**Kick-off: counter-top vertical gas gyro grill**

Snack bars want a vertical gyro grill that one cook can load, run and clean. We plan 1,500 a year.

**The work.** A stack of sliced meat weighs up to 35 kg, and is up to 400 mm tall and 320 mm across. It turns at 1 to 2 rpm, either way round, while the cook shaves it. Heat must cover its full height, with at least 8 kW in all, and the upper part must shut off separately when the stack is low.

**Settings.** As the stack shrinks, the gap to the heat must close by at least 90 mm. At any gap, the top must lean 5° away from the heat for stacks that are wider at the top. Settings must hold against a 100 N push on the stack. The cook must be able to close the heat in at the sides, and what he sets must stay put.

**Loading and cleaning.** One person loads a full stack without a helper holding anything open. Fat collects in something that comes out without tools and holds 5 litres. The grill is wiped down, never hosed; IP20 is enough for the electrics.

**Place.** Counters are 700 mm deep, and the feet must stand within 620 mm of that. Width is at most 500 mm with the sides closed in. Height is at most 1,100 mm in use and 1,350 mm while loading, under the canopy. Mass without meat is at most 25 kg, so that one fitter can place it.

**Supplies and rules.** Natural gas at 20 mbar through an R 1/2 connection to ISO 7; 230 V mains. Gas must shut off by itself if a flame fails. EN 203 applies. All surfaces near food must stand heat, fat and daily cleaning.

The designer's answer:

**Where 35 kg goes**

I design for 400 N of meat, which covers 35 kg (343 N) with some margin. The first choice is which end of the spit is driven. A motor underneath would sit where the fat runs, so I drive from above. Hanging the stack from the top as well would mean that the arm the cook has to open carries the meat. So the weight stands on a cup below, and the top gives only torque and side support.

The cup rides on a lower arm that reaches forward from the frame. At the outer stop it is 262 mm ahead of the front cross rail's edge, so the arm sees 400 × 0.262 = 105 N m. A 20 mm square tube with 3 mm wall has a section modulus of about 925 mm³, which gives 113 MPa against some 205 MPa yield for stainless 304. A 1.5 mm wall would run above 160 MPa, too close for a part that is knocked daily. The front rail carries 883 N at mid-span, about 100 MPa even if its ends are taken as free.

The runners are 550 mm long over their caps and end 300 mm ahead of the posts. The spit's foot never goes beyond 259 mm, so the weight of an upright stack falls inside the feet. Fully leaned, it comes to about their front ends, and the grill's own weight steadies it.

**Moving the meat, not the fire**

Moving the burners would mean flexible gas joints beside hot metal. I move the spit instead: a sleeve on each arm, clamped by an M10 T-screw. The two travels overlap by 109 mm. Unequal settings lean the spit, so the motor bracket swings on a boss of the upper sleeve and a cranked nut locks it. The swing stop allows 6.3° with the top away from the heat.

Two N m on an M10 screw gives about 2/(0.2 × 0.010) = 1,000 N. Two rubbing faces at 0.15 then hold 300 N. The worst push plus the leaned weight puts up to about 115 N on a slider.

The spit is 12 mm square bar, 725 mm long. A 100 N push at the middle of the stack bends it by 16.4 N m, or 57 MPa; a push beside the highest pin hole, where the bar is weaker, gives about 80 MPa. Its round point turns in an open cone, which the fat greases. Its tip enters a 12.8 mm square socket, whose flare finds it. A 160 mm disc on a 4 mm R-clip carries the meat, and three cross holes give three heights.

Side load must stay out of the gearmotor. The drive tube therefore runs in two sintered bushes in a tube welded to the bracket, and only a loose 8 mm square enters the motor. The bought motor gives 1.5 rpm and 6 N m, and a centre-off rocker picks the direction.

**Opening the top alone**

The spit stands 72 mm into the coupling. Lifting a loaded spit over that depth is no job for one person, so the upper arm tips up with motor and hood. At 22° and with the carriage at its inner stop, 345 mm from the hinge, the coupling rises 345 × sin 22° = 129 mm.

A prop or a latch would need a third hand, so the hinge holds by friction. Two disc springs, nested, press two 40 mm sintered linings with 3.5 kN: 2 × 0.3 × 3,500 × 0.014 m = 29 N m, against at most 17 N m of weight.

**Three fires in a row**

One tall burner can't shut off its top, so I use three ceramic infrared burners at 163 mm pitch. Their glowing faces span 452 mm, starting level with the meat disc at its lowest setting. Each has its own safety tap, whose thermocouple lets the valve drop if the flame fails.

A 1.35 mm orifice at 20 mbar gives a jet of about 73 m/s and 0.094 l/s, or 3.2 kW. The jet needs ten volumes of air, drawn through a venturi with a 16 mm throat. I estimate that 9 Pa is left for the tiles, which has to be tested.

Venturis pointing straight back would make the 250 mm casing 50 to 75 mm deeper and put the taps at the back. I lay them across. Tap, injector, air gap and mixing tube then lie on one line from the right panel into the pan, and no feed pipes are needed. That line sets the casing's half width of 232.5 mm. The shutter lies on both the tap's nose and the venturi, and so keeps the jet central. The taps hang on a half-inch pipe with flat-sealed unions, which seal at any angle.

Flue gas rises through a notch in the lid into a hood, which sends it out at the ends, away from motor and cord. A sheet under the motor box takes the radiant heat. Two hinged wings close the sides, held by a spring washer under each lower pivot.

**What the shop makes**

Everything made in steel is stainless 304, for fat, heat and cleaning. Frame tubes are sawn, mitred, drilled and TIG welded. Panels of 0.8 and 1 mm are laser cut and bent: 1,500 sets don't call for blanking tools, but the flanges must suit the press brake and holes must keep clear of bends. The tray and the burner pans are drawn, because welded corners would trap fat in the one and leak gas in the other; they get sloped or rounded walls and generous radii. Cup, bosses, pins, coupling and venturis are turned. Injectors are turned from brass. Knobs are moulded in phenolic, which stands the heat near the panel. Taps, tiles, felt, mesh guards, thermocouples, motor, switch, fittings and fasteners are bought.

**Putting it together**

The side frames are welded first, then joined by the low rails with the lower arm. Cheeks, apron, brow and top rails follow. Burners go in from behind, then the gas train, which is leak tested while still open. Side panels, knobs, wings, lid and rear cover close the casing. The hinge stand and lower slider come next, then the spit, and over it the upper arm with the wired motor head. The hinge nut is set by the force that lifts the arm. The tray goes in last.

**Against the brief**

Two changes are still to be worked out: a spring for the upper arm and a narrower left side. The model that follows doesn't have them, and both hold up its release.

- Stack: met. There is 507 mm from disc to hood lip, a 320 mm stack at the outer stop stands 99 mm clear of the posts, and the load path is sized for 400 N.
- Heat: 9.6 kW by calculation, over 452 mm, in three separate zones with 37 mm between them; output and evenness to be tested. On the highest pin hole only stacks up to 373 mm are covered, so the manual has to put taller ones lower.
- Speed: met, 1.5 rpm both ways on 230 V. While shaving, 6 N m allows about 37 N of drag at the rim of a 320 mm stack; that is to be tried with a knife, and if the motor stalls it has to be a stronger one.
- Gap: met, 109 mm. Lean: met, 6.3°; even at the outermost gap the carriage has 117 mm left, and 5° takes 720 × tan 5° = 63 mm.
- 100 N push: to be tested. The sliders have margin, but the head's lock needs roughly 170 N at the middle of its crank's grip, 45 mm from the axis. If it slips, the head moves until the coupling's slack is used up; the setting then hasn't held, and the crank has to be made longer.
- Closing in the sides: met by the wings, 584 mm high against 452 mm of heat; that they stay put is to be tested.
- Surfaces near food: stainless steel, apart from the ceramic tiles and the felt between them; daily cleaning is to be tested.
- One-person loading: missed. New linings hold the arm, but I estimate that 0.1 mm of bedding-in drops the hinge to 15 N m, against 13 N m of weight with the arm up, so the manual has the nut checked at every service. So that the arm can't drop on the cook, a spring has to take 10 N m, which leaves the linings at most 7 N m. Its place at the hinge and its force over the 22° have to be worked out, and it must never lift the arm by itself.
- Fat: met, about 7.8 litres under the two inserts; lifted a little at the front, the tray slides out by hand.
- Feet: met, 550 mm. The tray stands 191 mm ahead of them, and overhangs a 700 mm counter by some 65 mm when the grill is against the wall. A knock there could pull the tray off and spill hot fat, so it has four 5 mm feet welded under it, and the front two stand behind stops on the runners. The cook frees them by lifting the front rim about 8 mm; that a knock from below doesn't do the same is to be tested.
- Width: missed. The casing is 468 mm, but the tray is 566 mm, to catch shavings that fall wide, and with the knobs the whole is 570 mm. The tray has to end 210 mm left of the spit, which with 287 mm to the knobs makes 497 mm and leaves it about 7 litres; casing and hood have to end at 195 mm, so that the tray's floor still rests on the left runner. Frame, lid, rear cover, left wing and the tray's left feet move with them, and all have to be worked out together. Whether the tray still catches the shavings is to be tested.
- Height: met, 959 mm in use and at most about 1,190 mm open.
- Mass: missed, about 32 kg, so it takes two people to place. The buyer is to be asked whether one fitter may place it in parts, with tray, spit and upper arm added afterwards. These weigh about 9 kg, which leaves 23 kg to lift, to be checked on a scale.
- R 1/2 inlet: met. IP20: met by the closed motor box, which must not be hosed.
- Flame failure: each tap has a thermoelectric valve; closing time and the rest of EN 203 are to be tested.
- 1,500 a year: the processes suit it; not costed.

The loaded lower slider cocks when it is pushed at the end of the T-handle alone, 143 mm out, and at the sleeve hot fat drips on the hand. So the sleeve has a second grip, as far out on its other side, and is pushed with both hands; that it slides without cocking is to be tested.

design.py (build123d, millimetres) builds the pieces and their assembly, and ends with product, the parts list, where each made piece names the folder of its shop programs. Its other words: bodies: what moves as one, the first standing still; joins: how the copies of a body hold; joints: a tree, each at 0 in the pose drawn; after: joints that move first; holds_by: the pair that keeps a setting, or hand, or load; lifts_off: kept on by its weight, or free to be pulled out; loose: taken away before the rest moves; stops: copies that meet at the end of a range; followers: pushed along until they touch; cables: drawn only; order: each copy with the way it comes from, and how far; show: about six seconds of the product at work; comes_out: pulls right out; pushed: stays until it is moved on; carries: the load of its use; yearly: how many are made in a year; spec: the ratings, loads, sizes and flows of such a product; turn: leaves its place by turning. Part 1 of 3:

FILE: design.py
"""Vertical gas gyro grill: three infrared burners, a spit driven from above, stainless steel throughout."""
from math import acos, atan2, cos, degrees, hypot, radians, sin, sqrt, tan

from build123d import *


# Frame. The posts' front faces lie at y = 0.
WIDTH, DEPTH, TOP = 465, 250, 769
TUBE, TUBE_WALL, TUBE_R, SLEEVE_WALL = 25, 1.5, 2.5, 2
BAR, BAR_WALL, BAR_R = 20, 3, 3.5  # arms and rails, for 40 kg at full reach
HALF, POST_X, SPAN = WIDTH / 2, (WIDTH - TUBE) / 2, WIDTH - 2 * TUBE
POST, RUNNER = TOP - TUBE, 546
VENT_HOLE_D, VENT_HOLE_AT = 3, 20  # lets the weld's gas out of a closed tube
RAIL_Z, RAIL_YS = 97, (TUBE / 2, DEPTH - TUBE / 2)
TOP_RAIL_YS = (112, 212)
PLUG, PLUG_T, PLUG_SUNK, POST_SLEEVE_D, POST_HOLE = 13.8, 6, 3, 10, 10.1
LOW_ARM, LOW_ARM_Y, LOW_ARM_Z = 542, -295, RAIL_Z + BAR
TOP_ARM, TOP_ARM_X, TOP_ARM_Y, TOP_ARM_Z = 610, 23.5, -410, 857
END_STOP, END_STOP_HEAD = 8, 5.5  # screws in the arms end the sliders' travel
SLEEVE_PLAY = (TUBE - BAR) / 2 - SLEEVE_WALL
SOCKET, SOCKET_Y, SOCKET_SCREW_AT, SOCKET_SCREW = 143, 85, 22, 10
STAND_W, STAND_T, STAND_BOLTS, STAND_EDGE = 68, 4, 48, 17
# The upper arm, with hood and motor, tips up on a friction hinge to take the spit
HINGE_Y, HINGE_H, HINGE_HOLE, HINGE_LUG_HOLE, RAISE = 195, 28, 10.2, 10.5, 22
LEAF_T, LEAF_FRONT, LEAF_FOOT, LEAF_TAIL, HINGE_LUG_W = 6, 95, 25, 30, 60
BRAKE_D, BRAKE_T, DISC_SPRING = 40, 2, (28, 1.5, 1.85)  # two nested springs put 3.5 kN on two linings, which hold 29 N m; the arm's weight gives 17 at most
FORK_W, FORK_H, FORK_GAP, FORK_DEPTH = 24, 112, 7, 22

# Sheet and fasteners
THIN, SHEET, PLATE, THICK, BEND_R = 0.8, 1, 2, 3, 1
PILOT, CLEAR = 2.7, 4  # for 3.5 tapping screws
M3, M4, M5, M8, M10, M3_CLEAR, M4_CLEAR, M5_CLEAR, M6_CLEAR, M8_CLEAR, M12_CLEAR = 3, 4, 5, 8, 10, 3.4, 4.5, 5.5, 6.6, 9, 12.5
M3_CLINCH, M4_CLINCH, M4_NUT, M10_NUT, LOCK_WASHER = 4.2, 5.4, 3.2, 8.4, 0.5

# Casing
CASE_Z, CASE_H, FLANGE, LIP = 134, 633, 22, 14
CHEEK_FOLD, CHEEK_HEEL, OPENING, FACE_Y = 161, 131, 102, 82
LID_FRONT, LID_DROP, LID_NOSE, LID_SCREW_YS, LID_SCREW_Z = -26, 21, 17, (50, 200), TOP - TUBE / 2
COVER_SCREW_ZS, VENT, VENT_PITCH, VENT_ZS = (170, 450, 730), (60, 8), 40, (230, 670)
HOOD_W, HOOD_TOP, HOOD_LIP_Z, HOOD_KNEE, HOOD_RIDGE_Y, HOOD_BACK_Y, HOOD_CHAMFER = 452, 845, 747, (-121, 775), -28, 19, 8
HOOD_GAP, WING_GAP = 3, 5  # the hood hangs over the lid, and the wings pass under its lip
FLUE_W, FLUE_Y = 310, HOOD_BACK_Y - 2
STRAP_W, STRAP_L, STRAP_Y, STRAP_SCREWS = 60, 32, -8, (44, 18)

# Wings
PIVOT_X, PIVOT_Y, WING_Z = 222, -18, 158
WING_H = HOOD_LIP_Z - WING_GAP - WING_Z
WING_W, WING_BACK, WING_EDGE, WING_FOLD = 96, 9, 20, 35
WING_SET = {"left": 0, "right": 24}
WING_IN, WING_OUT = 109, 131
KNUCKLE_D, KNUCKLE_H, TOP_PIN_D, TOP_PIN, LOW_PIN_D, LOW_PIN_END = 8, 12, 5, 40, 6, 12
WASHER_T, WAVE_GAP, LUG_W = 0.8, 0.7, 18
LOW_PIN = WING_Z - CASE_Z - WASHER_T

# Burners, each about the middle of its tiles
BURNER_PITCH, FIRST_BURNER = 163, 304
BURNER_ZS = [FIRST_BURNER + i * BURNER_PITCH for i in range(3)]
TILE, TILE_GAP, PORT, PORT_PITCH = (76, 132, 13), 2, 2.4, 7
PACKING_SQUEEZE, BED = 0.32, 2
BURNER_W, PAN_UP, PAN_DOWN, WINDOW = 248, 84, 76, (148, 126)
FRAME_DOWN, FRAME_FOLD, FRAME_SLIT = PAN_DOWN + BEND_R, 7, 2
POCKET, POCKET_R = (162, 140), 8
CHAMBER, CHAMBER_R, PAN_DEPTH, PAN_R, PAN_FLOOR_R = (136, 114), 22, 50, 3, 6
STUDS, STUD_SLOT = [(x, y) for x in (-114, 114) for y in (-50, 50)], (11, 5)
GUARD_SCREWS = [(-44, 79), (44, 79)]
GUARD_W, GUARD_DOWN, GUARD_OFF, GUARD_BAND, MESH, WIRE = 196, 75, 7, 16, 5.5, 0.8
PROBE_AT, PROBE_D, PROBE_TIP, KEYHOLE = (93, 35), 6, 32, 13
MIXER_D, MIXER_L, MIXER_MOUTH, THROAT, BELL_R, DIFFUSER, DIFFUSER_D = 22, 120, 160, 16, 2.5, 45, 20
SHUTTER_D, SHUTTER_L, SHUTTER_WALL, SHUTTER_LAP, SHUTTER_SCREW, AIR_PORT, AIR_PORT_AT = 30, 45, 3.5, 11, 5, 14, 20

# Gas train; R and Rp threads to ISO 7, G threads to ISO 228
R_HALF, R_HALF_PITCH, R_HALF_GAUGE, PIPE_TAPER = 20.955, 1.814, 8.2, 1 / 16
R_EIGHTH, R_EIGHTH_PITCH, G_QUARTER, G_QUARTER_PITCH = 9.728, 0.907, 13.157, 1.337
TAP_Y, TAP_SCREW = 113, (12, -18)
TAP_BODY, TAP_L, TAP_NOSE, TAP_INLET, TAP_NECK, TAP_MAGNET, TAP_PLUG, TAP_TURN, TAP_PUSH = 22, 52, 16, 26, 8, 40, 12, 160, 5
SPINDLE_D, SPINDLE_FLAT, SPINDLE_OUT, KNOB_SEAT = 8, 6.5, 34, 10
KNOB_SCREW, KNOB_LUG_W, KNOB_LUG = 12, 11, 15
PIPE_D, PIPE_WALL, PIPE_Z, PIPE_L, PIPE_THREAD, PIPE_CHAMFER = 21.3, 2.6, 86, 574, 13.5, 1.2
PIPE_X, PIPE_Y, NIPPLE_Z, ELBOW_Z, ELBOW_LEG, CAP_L = HALF - TAP_INLET, 170, 112, 71, 44, 17
BRANCH_D, BRANCH_L, BRANCH_OUT = 14, 10, 16.5
UNION_D, UNION_L, UNION_SPIGOT, UNION_NOSE, UNION_THREAD, UNION_BORE = 16, 18, 4, 11, 8.5, 6
UNION_NUT, UNION_FLANGE, TAIL_D, SEAL_D, SEAL_T, SEAL_SQUEEZE = 13, 2, 9, 11.3, 2, 0.4
UNION_Y = PIPE_Y - PIPE_D / 2 - UNION_L
TAP_LEG = UNION_Y - SEAL_T + SEAL_SQUEEZE - TAP_Y
STAY_ZS, STAY_W, STAY_EDGE = (155, 550), 30, 10
# A 1.35 orifice passes 3.2 kW of natural gas at 20 mbar
JET_D, JET_BORE, JET_THREAD, JET_HEX, JET_HEAD, JET_NOSE, ORIFICE, ORIFICE_L = 8, 4, 7, 10, 5, 6, 1.35, 2
KNOB_D, KNOB_T, KNOB_X, KNOB_HUB_D, KNOB_HUB, GRIP_H, GRIP_L, GRIP_T, GRIP_FOOT = 55, 5, 258, 16, 12, 24, 42, 10, 28

# Tray, about the seam between its inserts
TRAY_Y, TRAY_H, RIM, TRAY_DRAFT, TRAY_CORNER, TRAY_FLOOR_R, RIM_R = -226, 56, 12, 5, 20, 8, 3
TRAY_SIDE = [(112, -265), (283, -86), (283, 156), (158, 265)]
TRAY_OUTLINE = TRAY_SIDE + [(-x, y) for x, y in reversed(TRAY_SIDE)]
INSERT_H, INSERT_IN, SEAM, LEG_LEAN = 36, 17, 0.4, 20
DRAIN_D, DRAIN_PITCH, FINGER_D, FINGER_Y = 5, (50, 44), 22, 226
# The front feet stand behind stops on the runners, until the tray is lifted; the rear ones pass between the stops
TRAY_FOOT, TRAY_FEET, TRAY_STOP, TRAY_LIFT = (8, 5), [(-200, -63), (200, -63), (-180, 176), (180, 176)], (16, THICK, 20), 5

# Spit and sliders
SPIT_Y, SPIT, SPIT_L, SPIT_R = -215, 12, 725, 0.5
POINT_R, POINT_ANGLE = 3, 16
TIP_L, TIP_W = 60, 3
SPIT_HOLE_D, SPIT_TOP_HOLE = 5.2, 620
SPIT_HOLES, SPIT_PIN_D, DISC_D, DISC_T, DISC_SQUARE = (102, 142, 182), 4, 160, 3, 12.4
HUB, HUB_WALL, HUB_R, HUB_L = 16, 1.5, 2.5, 40
CUP_D, CUP_FOOT_D, CUP_H, CUP_MOUTH = 24, 17, 12, 18
CUP_Z = LOW_ARM_Z + BAR / 2 + SLEEVE_WALL
SPIT_Z = CUP_Z + CUP_H - CUP_MOUTH / 2 + POINT_R * (sqrt(2) - 1)
DISC_Z = SPIT_Z + SPIT_HOLES[0] - SPIT_HOLE_D / 2 + SPIT_PIN_D
SLIDER, CARRIAGE, CLAMP_Y = 50, 90, -193
TRAVEL_IN, SLIDER_IN = 65, 145  # at both inner stops the spit leans 6 degrees, and its corners pass the hood's lip by 8
BOSS_D, BOSS_L, BOSS_SEAT = 18, 8, 14
PIVOT_BOSS_D, LOCK_D, LOCK_PITCH, LOCK_L, LOCK_THREAD = 20, 14, 1.5, 12.5, 10
SCREW_D, SCREW_PITCH, SCREW_L, SCREW_THREAD, HANDLE, HANDLE_R, HANDLE_L, HANDLE_LEAN = 10, 1.5, 128, 36, 10, 1.5, 62, 25
HANDLE_END = [(2.5, 0), (5, -1.5), (7, -4)]
NUT_D, NUT_L, NUT_RIM = 22, 10, 6
LEVER_D, LEVER_RISE, LEVER_BEND, LEVER_R, LEVER_LEGS = 10, 50, 36, 20, (27, 69)
MEAT_SLICE = 23
MEAT_RADII = (93, 94, 96, 98, 101, 103, 106, 108, 110, 112, 114, 116, 118, 120, 122, 124, 125, 124, 117, 97)

# Drive; places in the box are about the spit's axis
BOX, BOX_Z, BOX_FLANGE, BOX_SCREWS, BOX_SEAM = (95, 112, 63), 893, 16, 75, 0.2
MOTOR_D, MOTOR_H, MOTOR_SCREWS, MOTOR_RECESS, MOTOR_SQUARE = 60, 56, (-24, 24), 3, 8
DRIVE_D, BEARING_L, OIL_HOLE_D, OIL_HOLE_AT = 18, 24, 3, 6
DRIVE_Z, DRIVE_BORE, DRIVE_DEPTH, DRIVE_FLOAT, DRIVE_SQUARE = 806, 16, 55, 0.5, 10
BUSH, BUSH_PLAY, BUSH_TIGHT, CLIP_GROOVE, CLIP_D, CLIP_T, CLIP_PLAY = (12, 15, 10), 0.05, 0.04, 9, 18.5, 1.1, 0.05
COUPLING_D, COUPLING_L, COUPLING_LAP, COUPLING_NOSE_D, COUPLING_NOSE = 22, 26, 6, 20, 5
SQUARE, COUPLING_FLARE = 12.8, 17
BRACKET_H, BRACKET_FLANGE, BRACKET_KNEE, BRACKET_FOOT_Y = 57, 25, 17, -23
TONGUE_W, TONGUE_END = 68, -15  # the bracket reaches on under the motor, and carries the bearing tube
SWING_STOP_YS, SWING_STOP_DROP, SWING_STOP_W, SWING_STOP_T = (-10, 31), 16, 16, 4  # from the clamp screw
SHIELD_W, SHIELD_YS, SHIELD_LIP, SHIELD_SLOT, SPACERS, SPACER_D, SPACER_L = 88, (-73, 50), (12, 6), 26, [(-28, -44), (-28, 14)], 7.1, 14
SWITCH_AT, SWITCH_CUT, BEZEL = (39, 36), (20, 28), (23, 31, 2.5)
GLAND_H, CAPACITOR_AT, TERMINAL_AT, EARTH_AT = 30, (15, -43), (1, 41), (16, 41)
FUSE_AT, FUSE_CUT, FUSE_FLAT, FUSE_L = (-35, 36), 12.5, 5.3, 30
CORD_D, CORD_DROP = 6.5, (90, 272)

UP, DOWN = (Align.CENTER, Align.CENTER, Align.MIN), (Align.CENTER, Align.CENTER, Align.MAX)
CUT = Mode.SUBTRACT
X, Y, Z = Vector(1, 0, 0), Vector(0, 1, 0), Vector(0, 0, 1)


def facing(at, way):
    """A place whose z axis points the given way."""
    return Plane(at, z_dir=way).location


def rod(at, way, d, length, mode=Mode.ADD):
    """Feature: a round boss, or with CUT a hole."""
    with Locations(facing(at, way)):
        Cylinder(d / 2, length, align=UP, mode=mode)


def holes(places, way, d, depth):
    for at in places:
        rod(at, way, d, depth, CUT)


def folded(path, t, r=BEND_R):
    """Section of a bent sheet. The path is one face, and the metal lies to its left."""
    near = [Vector(p) for p in path]
    ways = [(b - a).normalized() for a, b in zip(near, near[1:])]
    left = [Z.cross(w) for w in ways]
    far = [p + (a + b) * t / (1 + a.dot(b)) for p, a, b in zip(near, left[:1] + left, left + left[-1:])]
    with BuildSketch() as section:
        Polygon(*near, *far[::-1], align=None)
        for i in range(1, len(ways)):
            inner, outer = (far[i], near[i]) if ways[i - 1].cross(ways[i]).Z > 0 else (near[i], far[i])
            fillet(section.vertices().sort_by_distance(inner)[0], r)
            fillet(section.vertices().sort_by_distance(outer)[0], r + t)
    return section.sketch


def turned(profile):
    """A piece revolved about z from its (radius, z) corners."""
    with BuildPart() as p:
        with BuildSketch(Plane.XZ):
            with BuildLine():
                Polyline(*profile, close=True)
            make_face()
        revolve(axis=Axis.Z)
    return p.part


def ring(d, bore, length):
    return turned([(bore / 2, 0), (d / 2, 0), (d / 2, length), (bore / 2, length)])


def square_tube(size, wall, length, r=TUBE_R, mitred=False):
    """Along z from 0; mitres leave the -y wall longest."""
    with BuildPart() as p:
        with BuildSketch():
            RectangleRounded(size, size, r)
            RectangleRounded(size - 2 * wall, size - 2 * wall, r - wall, mode=CUT)
        extrude(amount=length)
        if mitred:
            split(bisect_by=Plane((0, 0, size / 2), z_dir=Z - Y))
            split(bisect_by=Plane((0, 0, length - size / 2), z_dir=-Z - Y))
    return p.part


# ---- Frame

def make_runner():
    with BuildPart() as p:
        add(square_tube(TUBE, TUBE_WALL, RUNNER))
        holes([(0, -TUBE / 2, VENT_HOLE_AT)], Y, VENT_HOLE_D, 2 * TUBE_WALL)
    return p.part


def make_cap(size, r):
    with BuildPart() as p:
        with BuildSketch():
            RectangleRounded(size, size, r)
        extrude(amount=PLATE)
    return p.part


def make_sill():
    return square_tube(TUBE, TUBE_WALL, DEPTH, mitred=True)


def make_head_tube():
    with BuildPart() as p:
        add(make_sill())
        holes([(-TUBE / 2, 0, y) for y in LID_SCREW_YS], X, PILOT, TUBE)
    return p.part


def make_front_post():
    with BuildPart() as p:
        add(square_tube(TUBE, TUBE_WALL, POST, mitred=True))
        holes([(-TUBE / 2, 0, RAIL_Z - TUBE)], X, POST_HOLE, TUBE)
    return p.part


def make_rear_post():
    with BuildPart() as p:
        add(make_front_post())
        holes([(0, -TUBE / 2, z - TUBE) for z in COVER_SCREW_ZS], Y, PILOT, 2 * TUBE_WALL)
        holes([(TUBE / 2, 0, z - TUBE) for z in STAY_ZS], -X, PILOT, 2 * TUBE_WALL)
    return p.part


def make_post_sleeve():  # keeps the rail screw from crushing the post
    return ring(POST_SLEEVE_D, POST_SLEEVE_D - 2 * TUBE_WALL, TUBE)


def make_low_rail():
    return square_tube(BAR, BAR_WALL, SPAN, BAR_R)


def make_rail_plug():
    with BuildPart() as p:
        with BuildSketch():
            RectangleRounded(PLUG, PLUG, 1)
            Circle(3, mode=CUT)  # M6
        extrude(amount=PLUG_T)
    return p.part


STAND_XS = (TOP_ARM_X - STAND_BOLTS / 2, TOP_ARM_X + STAND_BOLTS / 2)
STAND_Y, STAND_L = TOP_RAIL_YS[0] - STAND_EDGE, TOP_RAIL_YS[1] - TOP_RAIL_YS[0] + 2 * STAND_EDGE
LID_TOP, STAND_TOP = TOP + THIN, TOP_ARM_Z - BAR / 2 - SLEEVE_WALL
HINGE_Z = LID_TOP + STAND_T + HINGE_H


def make_top_rail():
    with BuildPart() as p:
        add(make_low_rail())
        holes([(0, BAR / 2, SPAN / 2 + x) for x in STAND_XS], -Y, M5, BAR)  # tapped through both walls
    return p.part


LOW_STOPS = (END_STOP, SPIT_Y + SLIDER / 2 + SLIDER_IN + END_STOP_HEAD / 2 - LOW_ARM_Y)


def make_arm(length, stops):
    with BuildPart() as p:
        add(square_tube(BAR, BAR_WALL, length, BAR_R))
        holes([(-BAR / 2, 0, at) for at in stops], X, M3, 2 * BAR_WALL)
    return p.part


def make_arm_socket():
    with BuildPart() as p:
        add(square_tube(TUBE, SLEEVE_WALL, SOCKET))
        holes([(0, 0, SOCKET_SCREW_AT)], -Y, M8_CLEAR, TUBE)
    return p.part


def make_stand_plate():
    with BuildPart() as p:
        with BuildSketch():
            RectangleRounded(STAND_W, STAND_L, 5, align=(Align.CENTER, Align.MIN))
        extrude(amount=STAND_T)
        holes([(x - TOP_ARM_X, y - STAND_Y, 0) for x in STAND_XS for y in TOP_RAIL_YS], Z, M5_CLEAR, STAND_T)
    return p.part


def make_hinge_lug():
    """About the hinge. The pair is welded on a block as thick as leaf and linings, so that the spring's force goes into these."""
    with BuildPart() as p:
        with BuildSketch():
            with Locations((0, -HINGE_H)):
                Rectangle(HINGE_LUG_W, HINGE_H + BRAKE_D / 2, align=(Align.CENTER, Align.MIN))
            fillet(vertices().group_by(Axis.Y)[-1], BRAKE_D / 2)
            Circle(HINGE_LUG_HOLE / 2, mode=CUT)
        extrude(amount=STAND_T)
    return p.part


def make_hinge_leaf():
    """About the hinge, under the arm's socket. Its foot rests on the stand plate, and its tail meets the plate when the arm is up."""
    top, tail = STAND_TOP - HINGE_Z, (HINGE_H - LEAF_TAIL * sin(radians(RAISE))) / cos(radians(RAISE))
    with BuildPart() as p:
        with BuildSketch():
            Polygon((-LEAF_FRONT, -HINGE_H), (LEAF_FOOT - LEAF_FRONT, -HINGE_H), (LEAF_TAIL, -tail), (LEAF_TAIL, top), (-LEAF_FRONT, top), align=None)
            Circle(HINGE_HOLE / 2, mode=CUT)
        extrude(amount=LEAF_T)
    return p.part


def make_cord_fork():
    with BuildPart() as p:
        with BuildSketch():
            Rectangle(FORK_W, FORK_H, align=(Align.CENTER, Align.MIN))
            with Locations((0, FORK_H)):
                Rectangle(FORK_GAP, FORK_DEPTH, mode=CUT)
            fillet(vertices().group_by(Axis.Y)[-1], 3.5)
            with Locations((0, FORK_H - FORK_DEPTH + 7)):
                SlotOverall(14, 11, rotation=90, mode=CUT)
        extrude(amount=THICK)
    return p.part


STOP_Y = CLAMP_Y + CARRIAGE / 2 + TRAVEL_IN


def make_hood_strap():
    """Holds the hood under the arm; its tongue stops the carriage before the spit, upright or leaned, meets the hood."""
    with BuildPart() as p:
        with BuildSketch():
            RectangleRounded(STRAP_W, STRAP_L, 4)
            Rectangle(BAR - 2 * BAR_R, STRAP_Y - STOP_Y, align=(Align.CENTER, Align.MAX))
            with GridLocations(*STRAP_SCREWS, 2, 2):
                Circle(M4_CLEAR / 2, mode=CUT)
        extrude(amount=PLATE)
    return p.part


def make_wing_lug():
    with BuildPart() as p:
        with BuildSketch():
            Circle(LUG_W / 2)
            Rectangle(LUG_W, -PIVOT_Y, align=(Align.CENTER, Align.MIN))
            Circle(M4_CLEAR / 2, mode=CUT)
        extrude(amount=THICK)
    return p.part


# ---- Casing: these pieces have their origin on the frame's middle, at their lower edge

def make_side_panel(side):
    with BuildPart() as p:
        with BuildSketch():
            add(folded([(HALF - FLANGE, DEPTH), (HALF, DEPTH), (HALF, -SHEET), (HALF - FLANGE, -SHEET)], THIN))
        extrude(amount=CASE_H)
        holes([(HALF, y, LID_SCREW_Z - CASE_Z) for y in LID_SCREW_YS], X, CLEAR, THIN)
        holes([(POST_X, DEPTH, z - CASE_Z) for z in COVER_SCREW_ZS], Y, CLEAR, THIN)
        if side == "right":
            holes([(HALF, TAP_Y, z - CASE_Z) for z in BURNER_ZS], X, M12_CLEAR, THIN)
            holes([(HALF, TAP_Y + TAP_SCREW[0], z + TAP_SCREW[1] - CASE_Z) for z in BURNER_ZS], X, M4_CLEAR, THIN)
        else:
            mirror(about=Plane.YZ, mode=Mode.REPLACE)
    return p.part

def make_cheek(side):
    with BuildPart() as p:
        with BuildSketch():
            add(folded([(HALF - TUBE_R, 0), (CHEEK_FOLD, 0), (CHEEK_HEEL, FACE_Y), (OPENING, FACE_Y)], SHEET))
        extrude(amount=CASE_H)
        holes([(x, FACE_Y, z + y - CASE_Z) for z in BURNER_ZS for x, y in STUDS if x > 0], -Y, M4, SHEET)
        if side == "left":
            mirror(about=Plane.YZ, mode=Mode.REPLACE)
    return p.part


APRON_H = FIRST_BURNER - FRAME_DOWN - 2 - CASE_Z
BROW_H = CASE_Z + CASE_H - BURNER_ZS[-1] - PAN_UP - 3


def make_blank_panel(height):
    """The apron below the burners, and upside down the brow above them."""
    with BuildPart() as p:
        with BuildSketch(Plane.YZ):
            add(folded([(0, height), (0, 0), (LIP, 0)], THIN))
        extrude(amount=BURNER_W / 2, both=True)
    return p.part

def make_lid():
    w = HALF + THIN
    with BuildPart() as p:
        with BuildSketch(Plane.XZ.offset(-LID_FRONT)):
            add(folded([(-w, -LID_DROP), (-w, 0), (w, 0), (w, -LID_DROP)], THIN))
        extrude(amount=LID_FRONT - DEPTH - PLATE)
        fillet(p.edges().filter_by(Axis.X).group_by(Axis.Z)[0].group_by(Axis.Y)[0], LID_NOSE)
        with BuildSketch(), Locations((0, FLUE_Y)):  # the flue gas rises into the hood and leaves at its ends, away from cord and motor
            Rectangle(FLUE_W, FLUE_Y - LID_FRONT, align=(Align.CENTER, Align.MAX))
        extrude(amount=THIN, mode=CUT)
        holes([(x, PIVOT_Y, 0) for x in (-PIVOT_X, PIVOT_X)], Z, TOP_PIN_D + 0.5, THIN)
        holes([(x, y, 0) for x in STAND_XS for y in TOP_RAIL_YS], Z, M5_CLEAR, THIN)
        holes([(-WIDTH, y, LID_SCREW_Z - TOP) for y in LID_SCREW_YS], X, CLEAR, 2 * WIDTH)
    return p.part


def make_rear_cover():
    with BuildPart() as p:
        with BuildSketch(Plane.YZ):
            add(folded([(-LIP, 0), (THIN, 0), (THIN, CASE_H), (-LIP, CASE_H)], THIN))
        extrude(amount=SPAN / 2 - 5, both=True)
        with BuildSketch(Plane.XZ), Locations((0, CASE_H / 2)):
            Rectangle(WIDTH, CASE_H - 2 * (BEND_R + THIN))
        extrude(amount=-THIN)
        with BuildSketch(Plane.XZ), Locations(*[(0, z - CASE_Z) for z in VENT_ZS]), GridLocations(VENT_PITCH, 0, 9, 1):
            SlotOverall(*VENT, rotation=90)
        extrude(amount=-THIN, mode=CUT)
        holes([(x, 0, z - CASE_Z) for x in (-POST_X, POST_X) for z in COVER_SCREW_ZS], Y, CLEAR, THIN)
    return p.part


STRAP_PLACES = [(TOP_ARM_X + i * STRAP_SCREWS[0] / 2, STRAP_Y + j * STRAP_SCREWS[1] / 2) for i in (-1, 1) for j in (-1, 1)]


def make_hood():
    path = [(HOOD_BACK_Y, LID_TOP + HOOD_GAP), (HOOD_BACK_Y, HOOD_TOP - HOOD_CHAMFER), (HOOD_BACK_Y - HOOD_CHAMFER, HOOD_TOP), (HOOD_RIDGE_Y, HOOD_TOP), HOOD_KNEE, (HOOD_KNEE[0], HOOD_LIP_Z)]
    with BuildPart() as p:
        with BuildSketch(Plane.YZ):
            add(folded([(y, z - HOOD_LIP_Z) for y, z in path], SHEET))
        extrude(amount=HOOD_W / 2, both=True)
        corners = p.edges().filter_by(Axis.Y).group_by(Axis.Z)
        fillet(corners[0] + corners[1], 8)
        holes([(x, y, HOOD_TOP - HOOD_LIP_Z) for x, y in STRAP_PLACES], -Z, M4_CLINCH, SHEET)
    return p.part


def make_wing():
    """About its pivot; the left one is the same piece upside down."""
    r, fold = KNUCKLE_D / 2, radians(WING_FOLD)
    with BuildPart() as p:
        with BuildSketch():
            add(folded([(-WING_BACK, r), (r, r), (r, -WING_W), (r + WING_EDGE * sin(fold), -WING_W - WING_EDGE * cos(fold))], THIN))
        extrude(amount=WING_H / 2, both=True)
        fillet([e for e in p.edges() if abs(e.length - THIN) < 0.01 and e.center().Y < -WING_W - WING_EDGE / 2], 4)
    return p.part


def make_upper_wing_pin():
    r, k = TOP_PIN_D / 2, KNUCKLE_D / 2
    return turned([(0, -KNUCKLE_H), (k, -KNUCKLE_H), (k, 0), (r, 0), (r, TOP_PIN - 0.5), (r - 0.5, TOP_PIN), (0, TOP_PIN)])


def make_lower_wing_pin():
    r, k, m, end = LOW_PIN_D / 2, KNUCKLE_D / 2, M4 / 2, LOW_PIN + LOW_PIN_END
    return turned([(0, -KNUCKLE_H), (k, -KNUCKLE_H), (k, 0), (r, 0), (r, LOW_PIN), (m, LOW_PIN), (m, end - 0.5), (m - 0.5, end), (0, end)])


# ---- Tray

def tray_form(skin, margin=20):
    """The room inside the tray, grown by skin."""
    inset = RIM - skin * (1 / cos(radians(TRAY_DRAFT)) - tan(radians(TRAY_DRAFT)))
    with BuildPart() as p:
        with BuildSketch(Plane.XY.offset(TRAY_H - skin)):
            Polygon(*TRAY_OUTLINE, align=None)
            offset(amount=-inset, kind=Kind.INTERSECTION)
            fillet(vertices(), TRAY_CORNER + RIM - inset)
        extrude(amount=TRAY_H - THIN, dir=-Z, taper=TRAY_DRAFT)
        fillet(p.edges().group_by(Axis.Z)[0], TRAY_FLOOR_R + skin)
        with BuildSketch(Plane.XY.offset(TRAY_H - skin)):
            Polygon(*TRAY_OUTLINE, align=None)
            offset(amount=margin, kind=Kind.INTERSECTION)
        extrude(amount=margin + skin)
        fillet(p.faces().filter_by(Plane.XY).sort_by(Axis.Z)[1].inner_wires()[0].edges(), RIM_R + THIN - skin)
    return p.part


def make_tray():
    with BuildPart() as p:
        with BuildSketch():
            Polygon(*TRAY_OUTLINE, align=None)
            fillet(vertices(), TRAY_CORNER / 2)
        extrude(amount=TRAY_H + 1)
        add(tray_form(THIN), mode=Mode.INTERSECT)
        add(tray_form(0), mode=CUT)
    return p.part


def make_insert(half):
    """One half, from the seam toward +y; it stands on two folded edges."""
    corners = [(s * x, s * y) for s in [1 if half == "rear" else -1] for x, y in TRAY_OUTLINE]
    leg, bend = INSERT_H - THIN, BEND_R + THIN
    end_x, end_y = max((x, y) for x, y in corners if y == TRAY_SIDE[-1][1])
    end_y += bend - INSERT_IN
    with BuildSketch() as plan:
        Polygon(*corners, align=None)
        offset(amount=-INSERT_IN, kind=Kind.INTERSECTION)
        fillet(vertices(), TRAY_CORNER)
        split(bisect_by=Plane.ZX.offset(SEAM + bend))
    lean = radians(LEG_LEAN)
    knee = end_y - bend + bend * tan(radians(45) + lean / 2)
    with BuildPart() as p:
        extrude(plan.sketch, amount=THIN, dir=-Z)
        with BuildSketch(Plane.YZ):
            add(folded([(2 * bend + SEAM, 0), (SEAM, 0), (SEAM, -leg)], THIN))
        extrude(amount=TRAY_SIDE[1][0] - 2 * INSERT_IN, both=True)
        with BuildSketch(Plane.YZ):
            add(folded([(knee - leg * tan(lean), -leg), (knee, 0), (end_y - 3 * bend, 0)], THIN))
        extrude(amount=end_x - 2 * RIM, both=True)
        grid = [((i + 0.5) * DRAIN_PITCH[0], (j + 0.5) * DRAIN_PITCH[1]) for i in range(-5, 5) for j in range(5)]
        with BuildSketch():
            with Locations(*[(x, y) for x, y in grid if plan.face().distance_to((abs(x) + 10, y + 10)) < 0.01]):
                Circle(DRAIN_D / 2)
            if half == "rear":
                with Locations((0, FINGER_Y)):
                    Circle(FINGER_D / 2)
        extrude(amount=-THIN, mode=CUT)
    return p.part


def make_tray_foot():
    return make_pin(*TRAY_FOOT)


def make_tray_stop():  # on the runner's inner side, 1 below the tray's floor
    with BuildPart() as p:
        Box(*TRAY_STOP, align=DOWN)
    return p.part


# ---- Burner: z points at the meat, from the front of the pan's flange

MIXER_DEPTH = TAP_Y - FACE_Y - THIN


def pan_form(skin, margin=20):
    """The room inside the burner pan, grown by skin."""
    with BuildPart() as p:
        with Locations((0, 0, -skin)):
            Box(BURNER_W + 2 * margin, 2 * (PAN_UP + margin), margin + skin, align=UP)
        for size, corner, depth, floor_r in ((POCKET, POCKET_R, TILE[2] + BED, PAN_R), (CHAMBER, CHAMBER_R, PAN_DEPTH, PAN_FLOOR_R)):
            with BuildSketch():
                RectangleRounded(size[0] + 2 * skin, size[1] + 2 * skin, corner + skin)
            extrude(amount=-depth - skin)
            floor, step = p.faces().filter_by(Plane.XY).sort_by(Axis.Z)[:2]
            fillet(step.inner_wires()[0].edges(), PAN_R + THIN - skin)
            fillet(p.edges().group_by(Axis.Z)[0], floor_r + skin)
    return p.part


KEYHOLE_AT = (PROBE_AT[0], PROBE_AT[1] + KEYHOLE)


def flange_openings():
    """Slots for the cheeks' studs, holes for the guard, and a keyhole that passes the thermocouple's nut and union."""
    with BuildSketch() as openings:
        with Locations(*STUDS):
            SlotOverall(*STUD_SLOT)
        with Locations(*GUARD_SCREWS):
            Circle(M4_CLEAR / 2)
        with Locations(KEYHOLE_AT):
            Circle(KEYHOLE / 2)
        with Locations(PROBE_AT):
            SlotCenterPoint((0, KEYHOLE / 2), (0, 0), M6_CLEAR)
    return openings.sketch


def make_burner_pan():
    with BuildPart() as p:
        with BuildSketch(Plane.XY.offset(1)), Locations((0, (PAN_UP - PAN_DOWN) / 2)):
            RectangleRounded(BURNER_W, PAN_UP + PAN_DOWN, 6)
        extrude(amount=-PAN_DEPTH - 3)
        add(pan_form(THIN), mode=Mode.INTERSECT)
        add(pan_form(0), mode=CUT)
        extrude(flange_openings(), amount=THIN, dir=-Z, mode=CUT)
        holes([(0, 0, -MIXER_DEPTH)], X, MIXER_D + 0.2, POCKET[0] / 2)
    return p.part


def make_tile_frame():
    """Its lower bar is folded back round the pan's edge, and is slit in the middle, so that it grows in the heat without bowing."""
    with BuildPart() as p:
        with BuildSketch(Plane.YZ):
            add(folded([(-FRAME_DOWN, -FRAME_FOLD), (-FRAME_DOWN, 0), (PAN_UP, 0)], THIN))
        extrude(amount=BURNER_W / 2, both=True)
        with BuildSketch():
            RectangleRounded(*WINDOW, 2)
            Rectangle(FRAME_SLIT, PAN_UP, align=(Align.CENTER, Align.MAX))
            add(flange_openings())
        extrude(amount=FRAME_FOLD, both=True, mode=CUT)
    return p.part


def make_tile():
    ports = [Wire.make_rect(PORT, PORT).moved(at) for at in GridLocations(PORT_PITCH, PORT_PITCH, 10, 18).local_locations]
    with BuildPart() as p:
        extrude(Face(Wire.make_rect(*TILE[:2]), ports), amount=TILE[2], dir=-Z)
    return p.part


def make_packing():
    """Drawn at its free size: the tiles squeeze it against the pan, and against each other."""
    rim, web = [gap / (1 - PACKING_SQUEEZE) for gap in ((POCKET[1] - TILE[1]) / 2, TILE_GAP)]
    over = rim * PACKING_SQUEEZE
    with BuildPart() as p:
        with BuildSketch(Plane.XY.offset(-PAN_R)):
            RectangleRounded(POCKET[0] + over, POCKET[1] + over, POCKET_R + over / 2)
            Rectangle(2 * TILE[0] + TILE_GAP - over, TILE[1] - over, mode=CUT)
            Rectangle(web, POCKET[1])
        extrude(amount=2 * PAN_R - TILE[2])
    return p.part


def make_tile_bed():
    """Felt on the pan's ledge, drawn at its free thickness: it seals the tiles' backs and presses them against the frame."""
    free, land = BED / (1 - PACKING_SQUEEZE), PAN_R + 1
    with BuildPart() as p:
        with BuildSketch(Plane.XY.offset(-TILE[2] - BED / 2)):
            RectangleRounded(*POCKET, POCKET_R)
            RectangleRounded(CHAMBER[0] + 2 * land, CHAMBER[1] + 2 * land, CHAMBER_R + land, mode=CUT)
        extrude(amount=free / 2, both=True)
        chamfer(p.faces().sort_by(Axis.Z)[0].outer_wire().edges(), BED)  # where it lies in the pan's radius
    return p.part


def make_guard():
    band, top = PAN_UP - GUARD_BAND, GUARD_SCREWS[0][1]
    rows = [top + (0.5 - i) * MESH for i in range(29)]
    with BuildPart() as upright:
        with BuildSketch(Plane.YZ):
            add(folded([(-GUARD_DOWN, 0), (-GUARD_DOWN, GUARD_OFF), (band - GUARD_OFF, GUARD_OFF), (band, 0), (PAN_UP, 0)], WIRE))
        extrude(amount=WIRE / 2, both=True)
    with BuildPart() as p:
        with Locations(*[(0, y, WIRE + (0 if y > band else GUARD_OFF)) for y in rows if not band - GUARD_OFF - 1 < y < band + 1]):
            Box(GUARD_W, WIRE, WIRE, align=UP)
        with GridLocations(MESH, 0, 36, 1):
            add(upright.part)
    return p.part


def make_mixing_tube():
    """A venturi, from its outlet: diffuser, throat and bell mouth. The jet draws ten volumes of air with 9 Pa left for the tiles."""
    with BuildPart() as p:
        add(turned([(DIFFUSER_D / 2, 0), (MIXER_D / 2, 0), (MIXER_D / 2, MIXER_L), (THROAT / 2, MIXER_L), (THROAT / 2, DIFFUSER)]))
        fillet(p.faces().sort_by(Axis.Z)[-1].inner_wires()[0].edges(), BELL_R)
    return p.part


def make_air_shutter():
    """It lies on both the venturi and the tap's nose, and so centres the jet. Slid toward the burner it throttles the air, and then frees the tap."""
    with BuildPart() as p:
        add(ring(SHUTTER_D, SHUTTER_D - 2 * SHUTTER_WALL, SHUTTER_L))
        holes([(0, 0, SHUTTER_SCREW)], X, M3, SHUTTER_D)
        with Locations((0, 0, AIR_PORT_AT)), PolarLocations(0, 4):
            Cylinder(AIR_PORT / 2, SHUTTER_D, rotation=(0, 90, 0), align=UP, mode=CUT)
    return p.part


def make_thermocouple():
    with BuildPart() as p:
        rod((0, 0, 0), Z, 10, 6)
        rod((0, 0, 0), -Z, PROBE_D, 14)
        rod((0, 0, 3.5), -X, 3, PROBE_TIP)
    return p.part


# ---- Gas train; elbow and test nipple seal on taper threads with gas sealant, the taps on the flat seals of their unions

BRANCH_ZS = [NIPPLE_Z, *BURNER_ZS]
PIPE_CONE = R_HALF_GAUGE + (PIPE_D - R_HALF) / PIPE_TAPER


def foot_d(z):
    """The R 1/2 thread's major diameter, z from the pipe's end."""
    return R_HALF + (z - R_HALF_GAUGE) * PIPE_TAPER


def make_manifold():
    """Half-inch pipe with a tapered R 1/2 foot for the elbow."""
    r, bore = PIPE_D / 2, PIPE_D / 2 - PIPE_WALL
    with BuildPart() as p:
        add(turned([(bore, 0), (foot_d(0) / 2 - PIPE_CHAMFER, 0), (foot_d(PIPE_CHAMFER) / 2, PIPE_CHAMFER), (r, PIPE_CONE), (r, PIPE_L), (bore, PIPE_L)]))
        holes([(0, 0, z - PIPE_Z) for z in BRANCH_ZS], -Y, BRANCH_D, PIPE_D)
    return p.part


def make_manifold_cap():
    with BuildPart() as p:
        Cylinder(PIPE_D / 2, PLATE, align=UP)
    return p.part


def make_branch():  # Rp 1/8 for the test nipple
    return ring(BRANCH_D - 0.1, R_EIGHTH, BRANCH_L)


def make_union_stub():  # G 1/4 with a flat face, for a tap's union; its shoulder sits on the pipe
    r, seat, m, bore, neck = UNION_D / 2, (BRANCH_D - 0.1) / 2, G_QUARTER / 2, UNION_BORE / 2, UNION_L - UNION_NOSE
    return turned([(bore, -UNION_SPIGOT), (seat, -UNION_SPIGOT), (seat, 0), (r, 0), (r, neck), (m, neck), (m, UNION_L - 0.9), (m - 0.9, UNION_L), (bore, UNION_L)])


STAY_L = RAIL_YS[1] - PIPE_Y - PIPE_D / 2


def make_manifold_stay():  # its slot lets the pipe follow the taps
    with BuildPart() as p:
        with BuildSketch():
            with Locations((STAY_EDGE, 0)):
                Rectangle(STAY_L + STAY_EDGE, STAY_W, align=(Align.MAX, Align.CENTER))
            SlotOverall(2 * CLEAR, CLEAR, mode=CUT)
        extrude(amount=THICK)
    return p.part


def make_injector():  # M8 x 1
    with BuildPart() as p:
        with BuildSketch():
            RegularPolygon(JET_HEX / 2, 6, major_radius=False)
        extrude(amount=JET_HEAD)
        r, tip = JET_D / 2, JET_HEAD + JET_NOSE
        add(turned([(0, -JET_THREAD), (r - 0.7, -JET_THREAD), (r, 0.7 - JET_THREAD), (r, -2), (r - 0.7, -2), (r - 0.7, 0), (r, 0), (r, tip - 2), (r - 2, tip), (0, tip)]))
        floor = tip - ORIFICE_L
        add(turned([(0, -JET_THREAD), (JET_BORE / 2, -JET_THREAD), (JET_BORE / 2, floor - JET_BORE / 2 / tan(radians(59))), (0, floor)]), mode=CUT)
        holes([(0, 0, 0)], Z, ORIFICE, tip)
    return p.part


def make_tap():
    """Spindle along x, from the inside of the panel; union tail toward +y, magnet below."""
    with BuildPart() as p:
        Box(TAP_L - TAP_NOSE, TAP_BODY, TAP_BODY, align=(Align.MAX, Align.CENTER, Align.CENTER))
        rod((-TAP_L, 0, 0), X, MIXER_D, TAP_NOSE)
        with BuildSketch(Plane.YZ):
            SlotCenterPoint((TAP_SCREW[0] / 2, TAP_SCREW[1] / 2), TAP_SCREW, 12)
        extrude(amount=-4)
        rod((0, 0, 0), X, 12, TAP_NECK)
        rod((-TAP_INLET, 0, 0), Y, TAIL_D, TAP_LEG)
        rod((-TAP_INLET, TAP_LEG, 0), -Y, SEAL_D, UNION_FLANGE)
        rod((-TAP_INLET, 0, 0), -Z, 15, TAP_MAGNET)
        holes([(-8, 0, 0)], -X, TAP_PLUG + 0.1, 30 + TAP_PUSH)
        holes([(-8, 0, 0)], X, SPINDLE_D + 0.1, 30)
        holes([(-TAP_L, 0, 0)], X, JET_D, JET_THREAD + 1.5)
        holes([(-TAP_L, 0, 0)], X, 5, 15)
        holes([(-TAP_INLET, 0, 0)], Y, 5, TAP_LEG)
        holes([(0, *TAP_SCREW)], -X, M4, 4)
    return p.part


def make_union_nut():  # captive on the tap's tail
    with BuildPart() as p:
        add(make_nut(TAIL_D + 0.6, 17, UNION_NUT))
        holes([(0, 0, UNION_FLANGE)], Z, G_QUARTER, UNION_NUT)
    return p.part


def make_tap_spindle():
    """Its full port meets the inlet at 90 degrees, pushed in or not, and its low-flame port at the end of the turn."""
    with BuildPart() as p:
        rod((-8, 0, 0), -X, TAP_PLUG, 30)
        rod((-8, 0, 0), X, SPINDLE_D, SPINDLE_OUT + 8)
        with Locations((TAP_NECK + TAP_PUSH, 0, SPINDLE_D / 2 - SPINDLE_FLAT)):
            Box(SPINDLE_OUT, SPINDLE_D, SPINDLE_D, align=(Align.MIN, Align.CENTER, Align.MAX), mode=CUT)
        holes([(3 + TAP_PUSH - TAP_INLET, 0, 0)], -X, 5, 25)
        with BuildSketch(), Locations((TAP_PUSH / 2 - TAP_INLET, 0)):
            SlotCenterToCenter(TAP_PUSH, 4.5)
        extrude(amount=-TAP_PLUG, mode=CUT)
        holes([(-TAP_INLET, 0, 0)], Y.rotate(Axis.X, -TAP_TURN), 1, TAP_PLUG)
    return p.part

def knob_form():
    """The moulding, along z from the back of its disc, with the grip along x."""
    top, seat = KNOB_T + GRIP_H, HALF + SPINDLE_OUT - KNOB_X
    with BuildPart() as grip:
        with BuildSketch(Plane.YZ.offset(-KNOB_D / 2)):
            with BuildLine():
                flank = Line((GRIP_T / 2, top), (GRIP_T / 2 + 0.6, KNOB_T + 12))
                TangentArc(flank @ 1, (GRIP_FOOT / 2, KNOB_T), tangent=flank % 1)
                Polyline((GRIP_FOOT / 2, KNOB_T), (0, KNOB_T), (0, top), flank @ 0)
            make_face()
            mirror(about=Plane.YZ)
        extrude(amount=KNOB_D)
        with Locations((0, 0, KNOB_T)):
            Cone(KNOB_D / 2 - 2, GRIP_L / 2, GRIP_H, align=UP, mode=Mode.INTERSECT)
        fillet(grip.edges().group_by(Axis.Z)[-1], 1.5)
    with BuildPart() as p:
        Cone(KNOB_D / 2, KNOB_D / 2 - 0.2, KNOB_T, align=UP)
        fillet(p.edges().group_by(Axis.Z)[-1], 1.2)
        Cone(KNOB_HUB_D / 2 - 0.4, KNOB_HUB_D / 2, KNOB_HUB, align=DOWN)
        with BuildSketch():  # lug for the set screw
            SlotCenterPoint((0, 0), (0, KNOB_LUG - KNOB_LUG_W / 2), KNOB_LUG_W)
        extrude(amount=KNOB_HUB, dir=-Z, taper=1.5)
        add(grip.part)
        with BuildSketch(Plane.XY.offset(seat - KNOB_SEAT)):  # for the tap's 8 x 6.5 flatted spindle
            Circle(SPINDLE_D / 2 + 0.1)
            split(bisect_by=Plane.ZX.offset(SPINDLE_FLAT - SPINDLE_D / 2 + 0.1), keep=Keep.BOTTOM)
        extrude(amount=KNOB_SEAT, dir=Z, taper=0.5, mode=CUT)
        with Locations((0, 0, -KNOB_HUB)):
            Cone(SPINDLE_D / 2 + 0.3, SPINDLE_D / 2 + 0.15, seat + KNOB_HUB - KNOB_SEAT, align=UP, mode=CUT)
    return p.part


def make_knob():
    with BuildPart() as p:
        add(knob_form())
        holes([(0, 0, -KNOB_HUB / 2)], Y, M5, KNOB_LUG)  # set screw
    return p.part


def make_elbow():
    """Rp 1/2 socket up, R 1/2 inlet toward -x, about the crossing of their axes."""
    r = 13
    with BuildPart() as p:
        with BuildSketch(Plane.XY.offset(r)):
            Circle(12.5)
            Circle(7.5, mode=CUT)
        revolve(axis=Axis((-r, 0, r), Y), revolution_arc=90)
        with Locations((0, 0, r)):
            add(turned([(R_HALF / 2, 0), (12.5, 0), (12.5, 9), (14, 10), (14, 13), (R_HALF / 2, 13)]))
        with Locations(facing((-r, 0, 0), -X)):
            add(turned([(7.5, 0), (12.5, 0), (11, 12), (R_HALF / 2, 12), (R_HALF / 2, ELBOW_LEG - r), (7.5, ELBOW_LEG - r)]))
    return p.part


def make_dust_cap():
    r = R_HALF / 2
    return turned([(r, 0), (14.5, 0), (14.5, 1.5), (12.5, 1.5), (11.5, CAP_L + 1), (0, CAP_L + 1), (0, CAP_L), (r, CAP_L)])

def make_test_nipple():
    with BuildPart() as p:
        with BuildSketch():
            RegularPolygon(6, 6, major_radius=False)
        extrude(amount=4)
        rod((0, 0, 0), -Z, R_EIGHTH, 7)
        add(turned([(0, 4), (3.5, 4), (3.5, 8), (4.5, 9), (3.5, 14), (2, 14), (2, 11), (0, 11)]))
    return p.part


# ---- Spit and sliders

POINT_FOOT = (POINT_R * cos(radians(POINT_ANGLE)), POINT_R * (1 - sin(radians(POINT_ANGLE))))  # where the ball runs into the cone
POINT_TOP = (SPIT / sqrt(2), POINT_FOOT[1] + (SPIT / sqrt(2) - POINT_FOOT[0]) / tan(radians(POINT_ANGLE)))


def make_spit():
    """One bar. Its rounded point runs and leans in the cup; its tip is a pyramid, which pierces the meat and finds the coupling's square."""
    with BuildPart() as p:
        with BuildSketch(Plane.XZ):
            with BuildLine():
                RadiusArc((0, 0), POINT_FOOT, -POINT_R)
                Polyline(POINT_FOOT, POINT_TOP, (POINT_TOP[0], SPIT_L), (0, SPIT_L), (0, 0))
            make_face()
        revolve(axis=Axis.Z)
        with BuildSketch():
            RectangleRounded(SPIT, SPIT, SPIT_R)
        extrude(amount=SPIT_L, mode=Mode.INTERSECT)
        with BuildSketch(Plane.XZ, Plane.YZ):
            Polygon((SPIT / 2, SPIT_L - TIP_L), (SPIT / 2, SPIT_L), (TIP_W / 2, SPIT_L), align=None)
            mirror(about=Plane.YZ)
        extrude(amount=SPIT, both=True, mode=CUT)
        holes([(-SPIT / 2, 0, z) for z in (*SPIT_HOLES, SPIT_TOP_HOLE)], X, SPIT_HOLE_D, SPIT)
    return p.part


def make_spit_pin():
    """An R-clip, about the spit's axis: one leg goes through the spit, and the other snaps over two of its corners and presses on them."""
    apex, waist = SPIT - 2 * SPIT_R + (SPIT_R + SPIT_PIN_D / 2 - 0.2) * sqrt(2), SPIT_PIN_D + 0.5
    with BuildPart() as p:
        with BuildLine():
            FilletPolyline((24, 0), (-44, 0), (-44, 16), (-26, 16), (waist - apex, waist), (0, apex), (apex - waist, waist), (24, 13), radius=SPIT_PIN_D)
        with BuildSketch(Plane.YZ.offset(24)):
            Circle(SPIT_PIN_D / 2)
        sweep()
    return p.part


def make_meat_disc():
    with BuildPart() as p:
        with BuildSketch():
            Circle(DISC_D / 2)
            Rectangle(DISC_SQUARE, DISC_SQUARE, mode=CUT)
        extrude(amount=DISC_T)
    return p.part


def make_disc_hub():  # stands on the disc, inside the meat, and keeps the disc level
    return square_tube(HUB, HUB_WALL, HUB_L, HUB_R)


def make_meat():
    with BuildPart() as p:
        for i, r in enumerate(MEAT_RADII):
            with BuildPart(Pos(3 * cos(2.4 * i), 3 * sin(2.4 * i), i * MEAT_SLICE)) as layer:
                Cylinder(r, MEAT_SLICE, align=UP)
                fillet(layer.edges().filter_by(GeomType.CIRCLE), 9)
        Box(SPIT, SPIT, SPIT_L, align=UP, mode=CUT)
        Box(HUB, HUB, HUB_L, align=UP, mode=CUT)
    return p.part


def make_cup():
    """An open cone, which leads the point to its middle and wipes clean; the fat greases it."""
    return turned([(0, 0), (CUP_FOOT_D / 2, 0), (CUP_FOOT_D / 2, 3), (CUP_D / 2, CUP_H - 2), (CUP_D / 2, CUP_H), (CUP_MOUTH / 2, CUP_H), (0, CUP_H - CUP_MOUTH / 2)])


def make_sleeve(length):
    with BuildPart() as p:
        add(square_tube(TUBE, SLEEVE_WALL, length))
        holes([(0, 0, length / 2)], X, BOSS_SEAT, TUBE)
    return p.part


def make_clamp_boss():  # M10; its spigot sits in the sleeve's wall
    r, seat, bore = BOSS_D / 2, BOSS_SEAT / 2 - 0.05, SCREW_D / 2
    return turned([(bore, -SLEEVE_WALL), (seat, -SLEEVE_WALL), (seat, 0), (r, 0), (r, BOSS_L), (bore, BOSS_L)])


def make_pivot_boss():
    """The upper clamp's M10 boss. The motor bracket swings on its nose, and the lock nut runs on the nose's M14 x 1.5."""
    r, seat, bore, m, end = PIVOT_BOSS_D / 2, BOSS_SEAT / 2 - 0.05, SCREW_D / 2, LOCK_D / 2, BOSS_L + LOCK_L
    return turned([(bore, -SLEEVE_WALL), (seat, -SLEEVE_WALL), (seat, 0), (r, 0), (r, BOSS_L), (m, BOSS_L), (m, end - 1), (m - 1, end), (bore, end)])


def make_clamp_screw():  # M10, from its tip; cold-drawn bar, run in food-grade anti-seize paste
    r = SCREW_D / 2
    return turned([(0, 0), (r - 1, 0), (r, 1), (r, SCREW_L - 1), (r - 1, SCREW_L), (0, SCREW_L)])


def make_handle():
    half = HANDLE_L / 2
    with BuildPart() as p:
        with BuildSketch():
            RectangleRounded(HANDLE, HANDLE, HANDLE_R)
        extrude(amount=half, both=True)
        end = [(r, half + z) for r, z in reversed(HANDLE_END)] + [(0, half)]
        add(turned(end + [(r, -z) for r, z in reversed(end)]), mode=Mode.INTERSECT)
    return p.part


def make_grip_bar():  # carries the lower slider's second handle, as far out as the T-handle
    return make_pin(SCREW_D, GRIP_BAR)


NUT_NOSE = NUT_D / 2 - (NUT_L - NUT_RIM) / tan(radians(LEVER_RISE))


def make_lock_nut():
    """M14 x 1.5; it clamps the motor bracket against the pivot boss, and leaves the clamp screw free. Its cone lies square to the lever."""
    return turned([(LOCK_D / 2, 0), (NUT_D / 2, 0), (NUT_D / 2, NUT_RIM), (NUT_NOSE, NUT_L), (LOCK_D / 2, NUT_L)])


def make_lock_lever():
    """Starts along x, and bends toward -y."""
    with BuildPart() as p:
        with BuildLine():
            root = Line((0, 0), (LEVER_LEGS[0], 0))
            knee = JernArc(root @ 1, root % 1, LEVER_R, -LEVER_BEND)
            PolarLine(knee @ 1, LEVER_LEGS[1], -LEVER_BEND)
        with BuildSketch(Plane.YZ):
            Circle(LEVER_D / 2)
        sweep()
        chamfer(p.faces().filter_by(GeomType.PLANE).edges(), 0.5)
    return p.part


# ---- Drive: box, bracket and shield have their origin where the spit's axis meets the box's underside

SLEEVE_Z = TOP_ARM_Z - SLEEVE_PLAY


def make_motor_bracket():
    """It swings on the pivot boss, to follow a spit that is leaned for a tapered stack."""
    w, y = BOX[0] / 2, BOX[1] / 2 - 2
    with BuildPart() as p:
        with BuildSketch(Plane.XZ):
            add(folded([(w, -BRACKET_H), (w, 0), (w - BRACKET_FLANGE, 0)], THICK, THICK))
        extrude(amount=y, both=True)
        with BuildSketch(Plane.YZ):
            Polygon((-y, -BRACKET_H), (BRACKET_FOOT_Y, -BRACKET_H), (-y, -BRACKET_KNEE), align=None)
        extrude(amount=w, mode=CUT)
        fillet(p.edges().filter_by(Axis.X).group_by(Axis.Z)[0], 4)
        with BuildSketch():
            with Locations((TONGUE_END, 0)):
                Rectangle(w - BRACKET_FLANGE - TONGUE_END, TONGUE_W, align=(Align.MIN, Align.CENTER))
            fillet(vertices().group_by(Axis.X)[0], 4)
        extrude(amount=-THICK)
        holes([(0, 0)], -Z, DRIVE_D + 0.2, THICK)
        holes([(0, at) for at in MOTOR_SCREWS], -Z, M4_CLEAR, THICK)
        holes([(w, CLAMP_Y - SPIT_Y, SLEEVE_Z - BOX_Z)], -X, LOCK_D + 0.3, THICK)
    return p.part


def make_swing_stop():  # under the carriage sleeve, which its two ends meet
    with BuildPart() as p:
        with BuildSketch(), Locations((0, SWING_STOP_YS[0])):
            Rectangle(SWING_STOP_W, SWING_STOP_YS[1] - SWING_STOP_YS[0], align=(Align.MAX, Align.MIN))
        extrude(amount=-SWING_STOP_T)
    return p.part


BOX_SCREW_PLACES = [(x * BOX_SCREWS / 2, y * BOX_SCREWS / 2) for x in (-1, 1) for y in (-1, 1)]
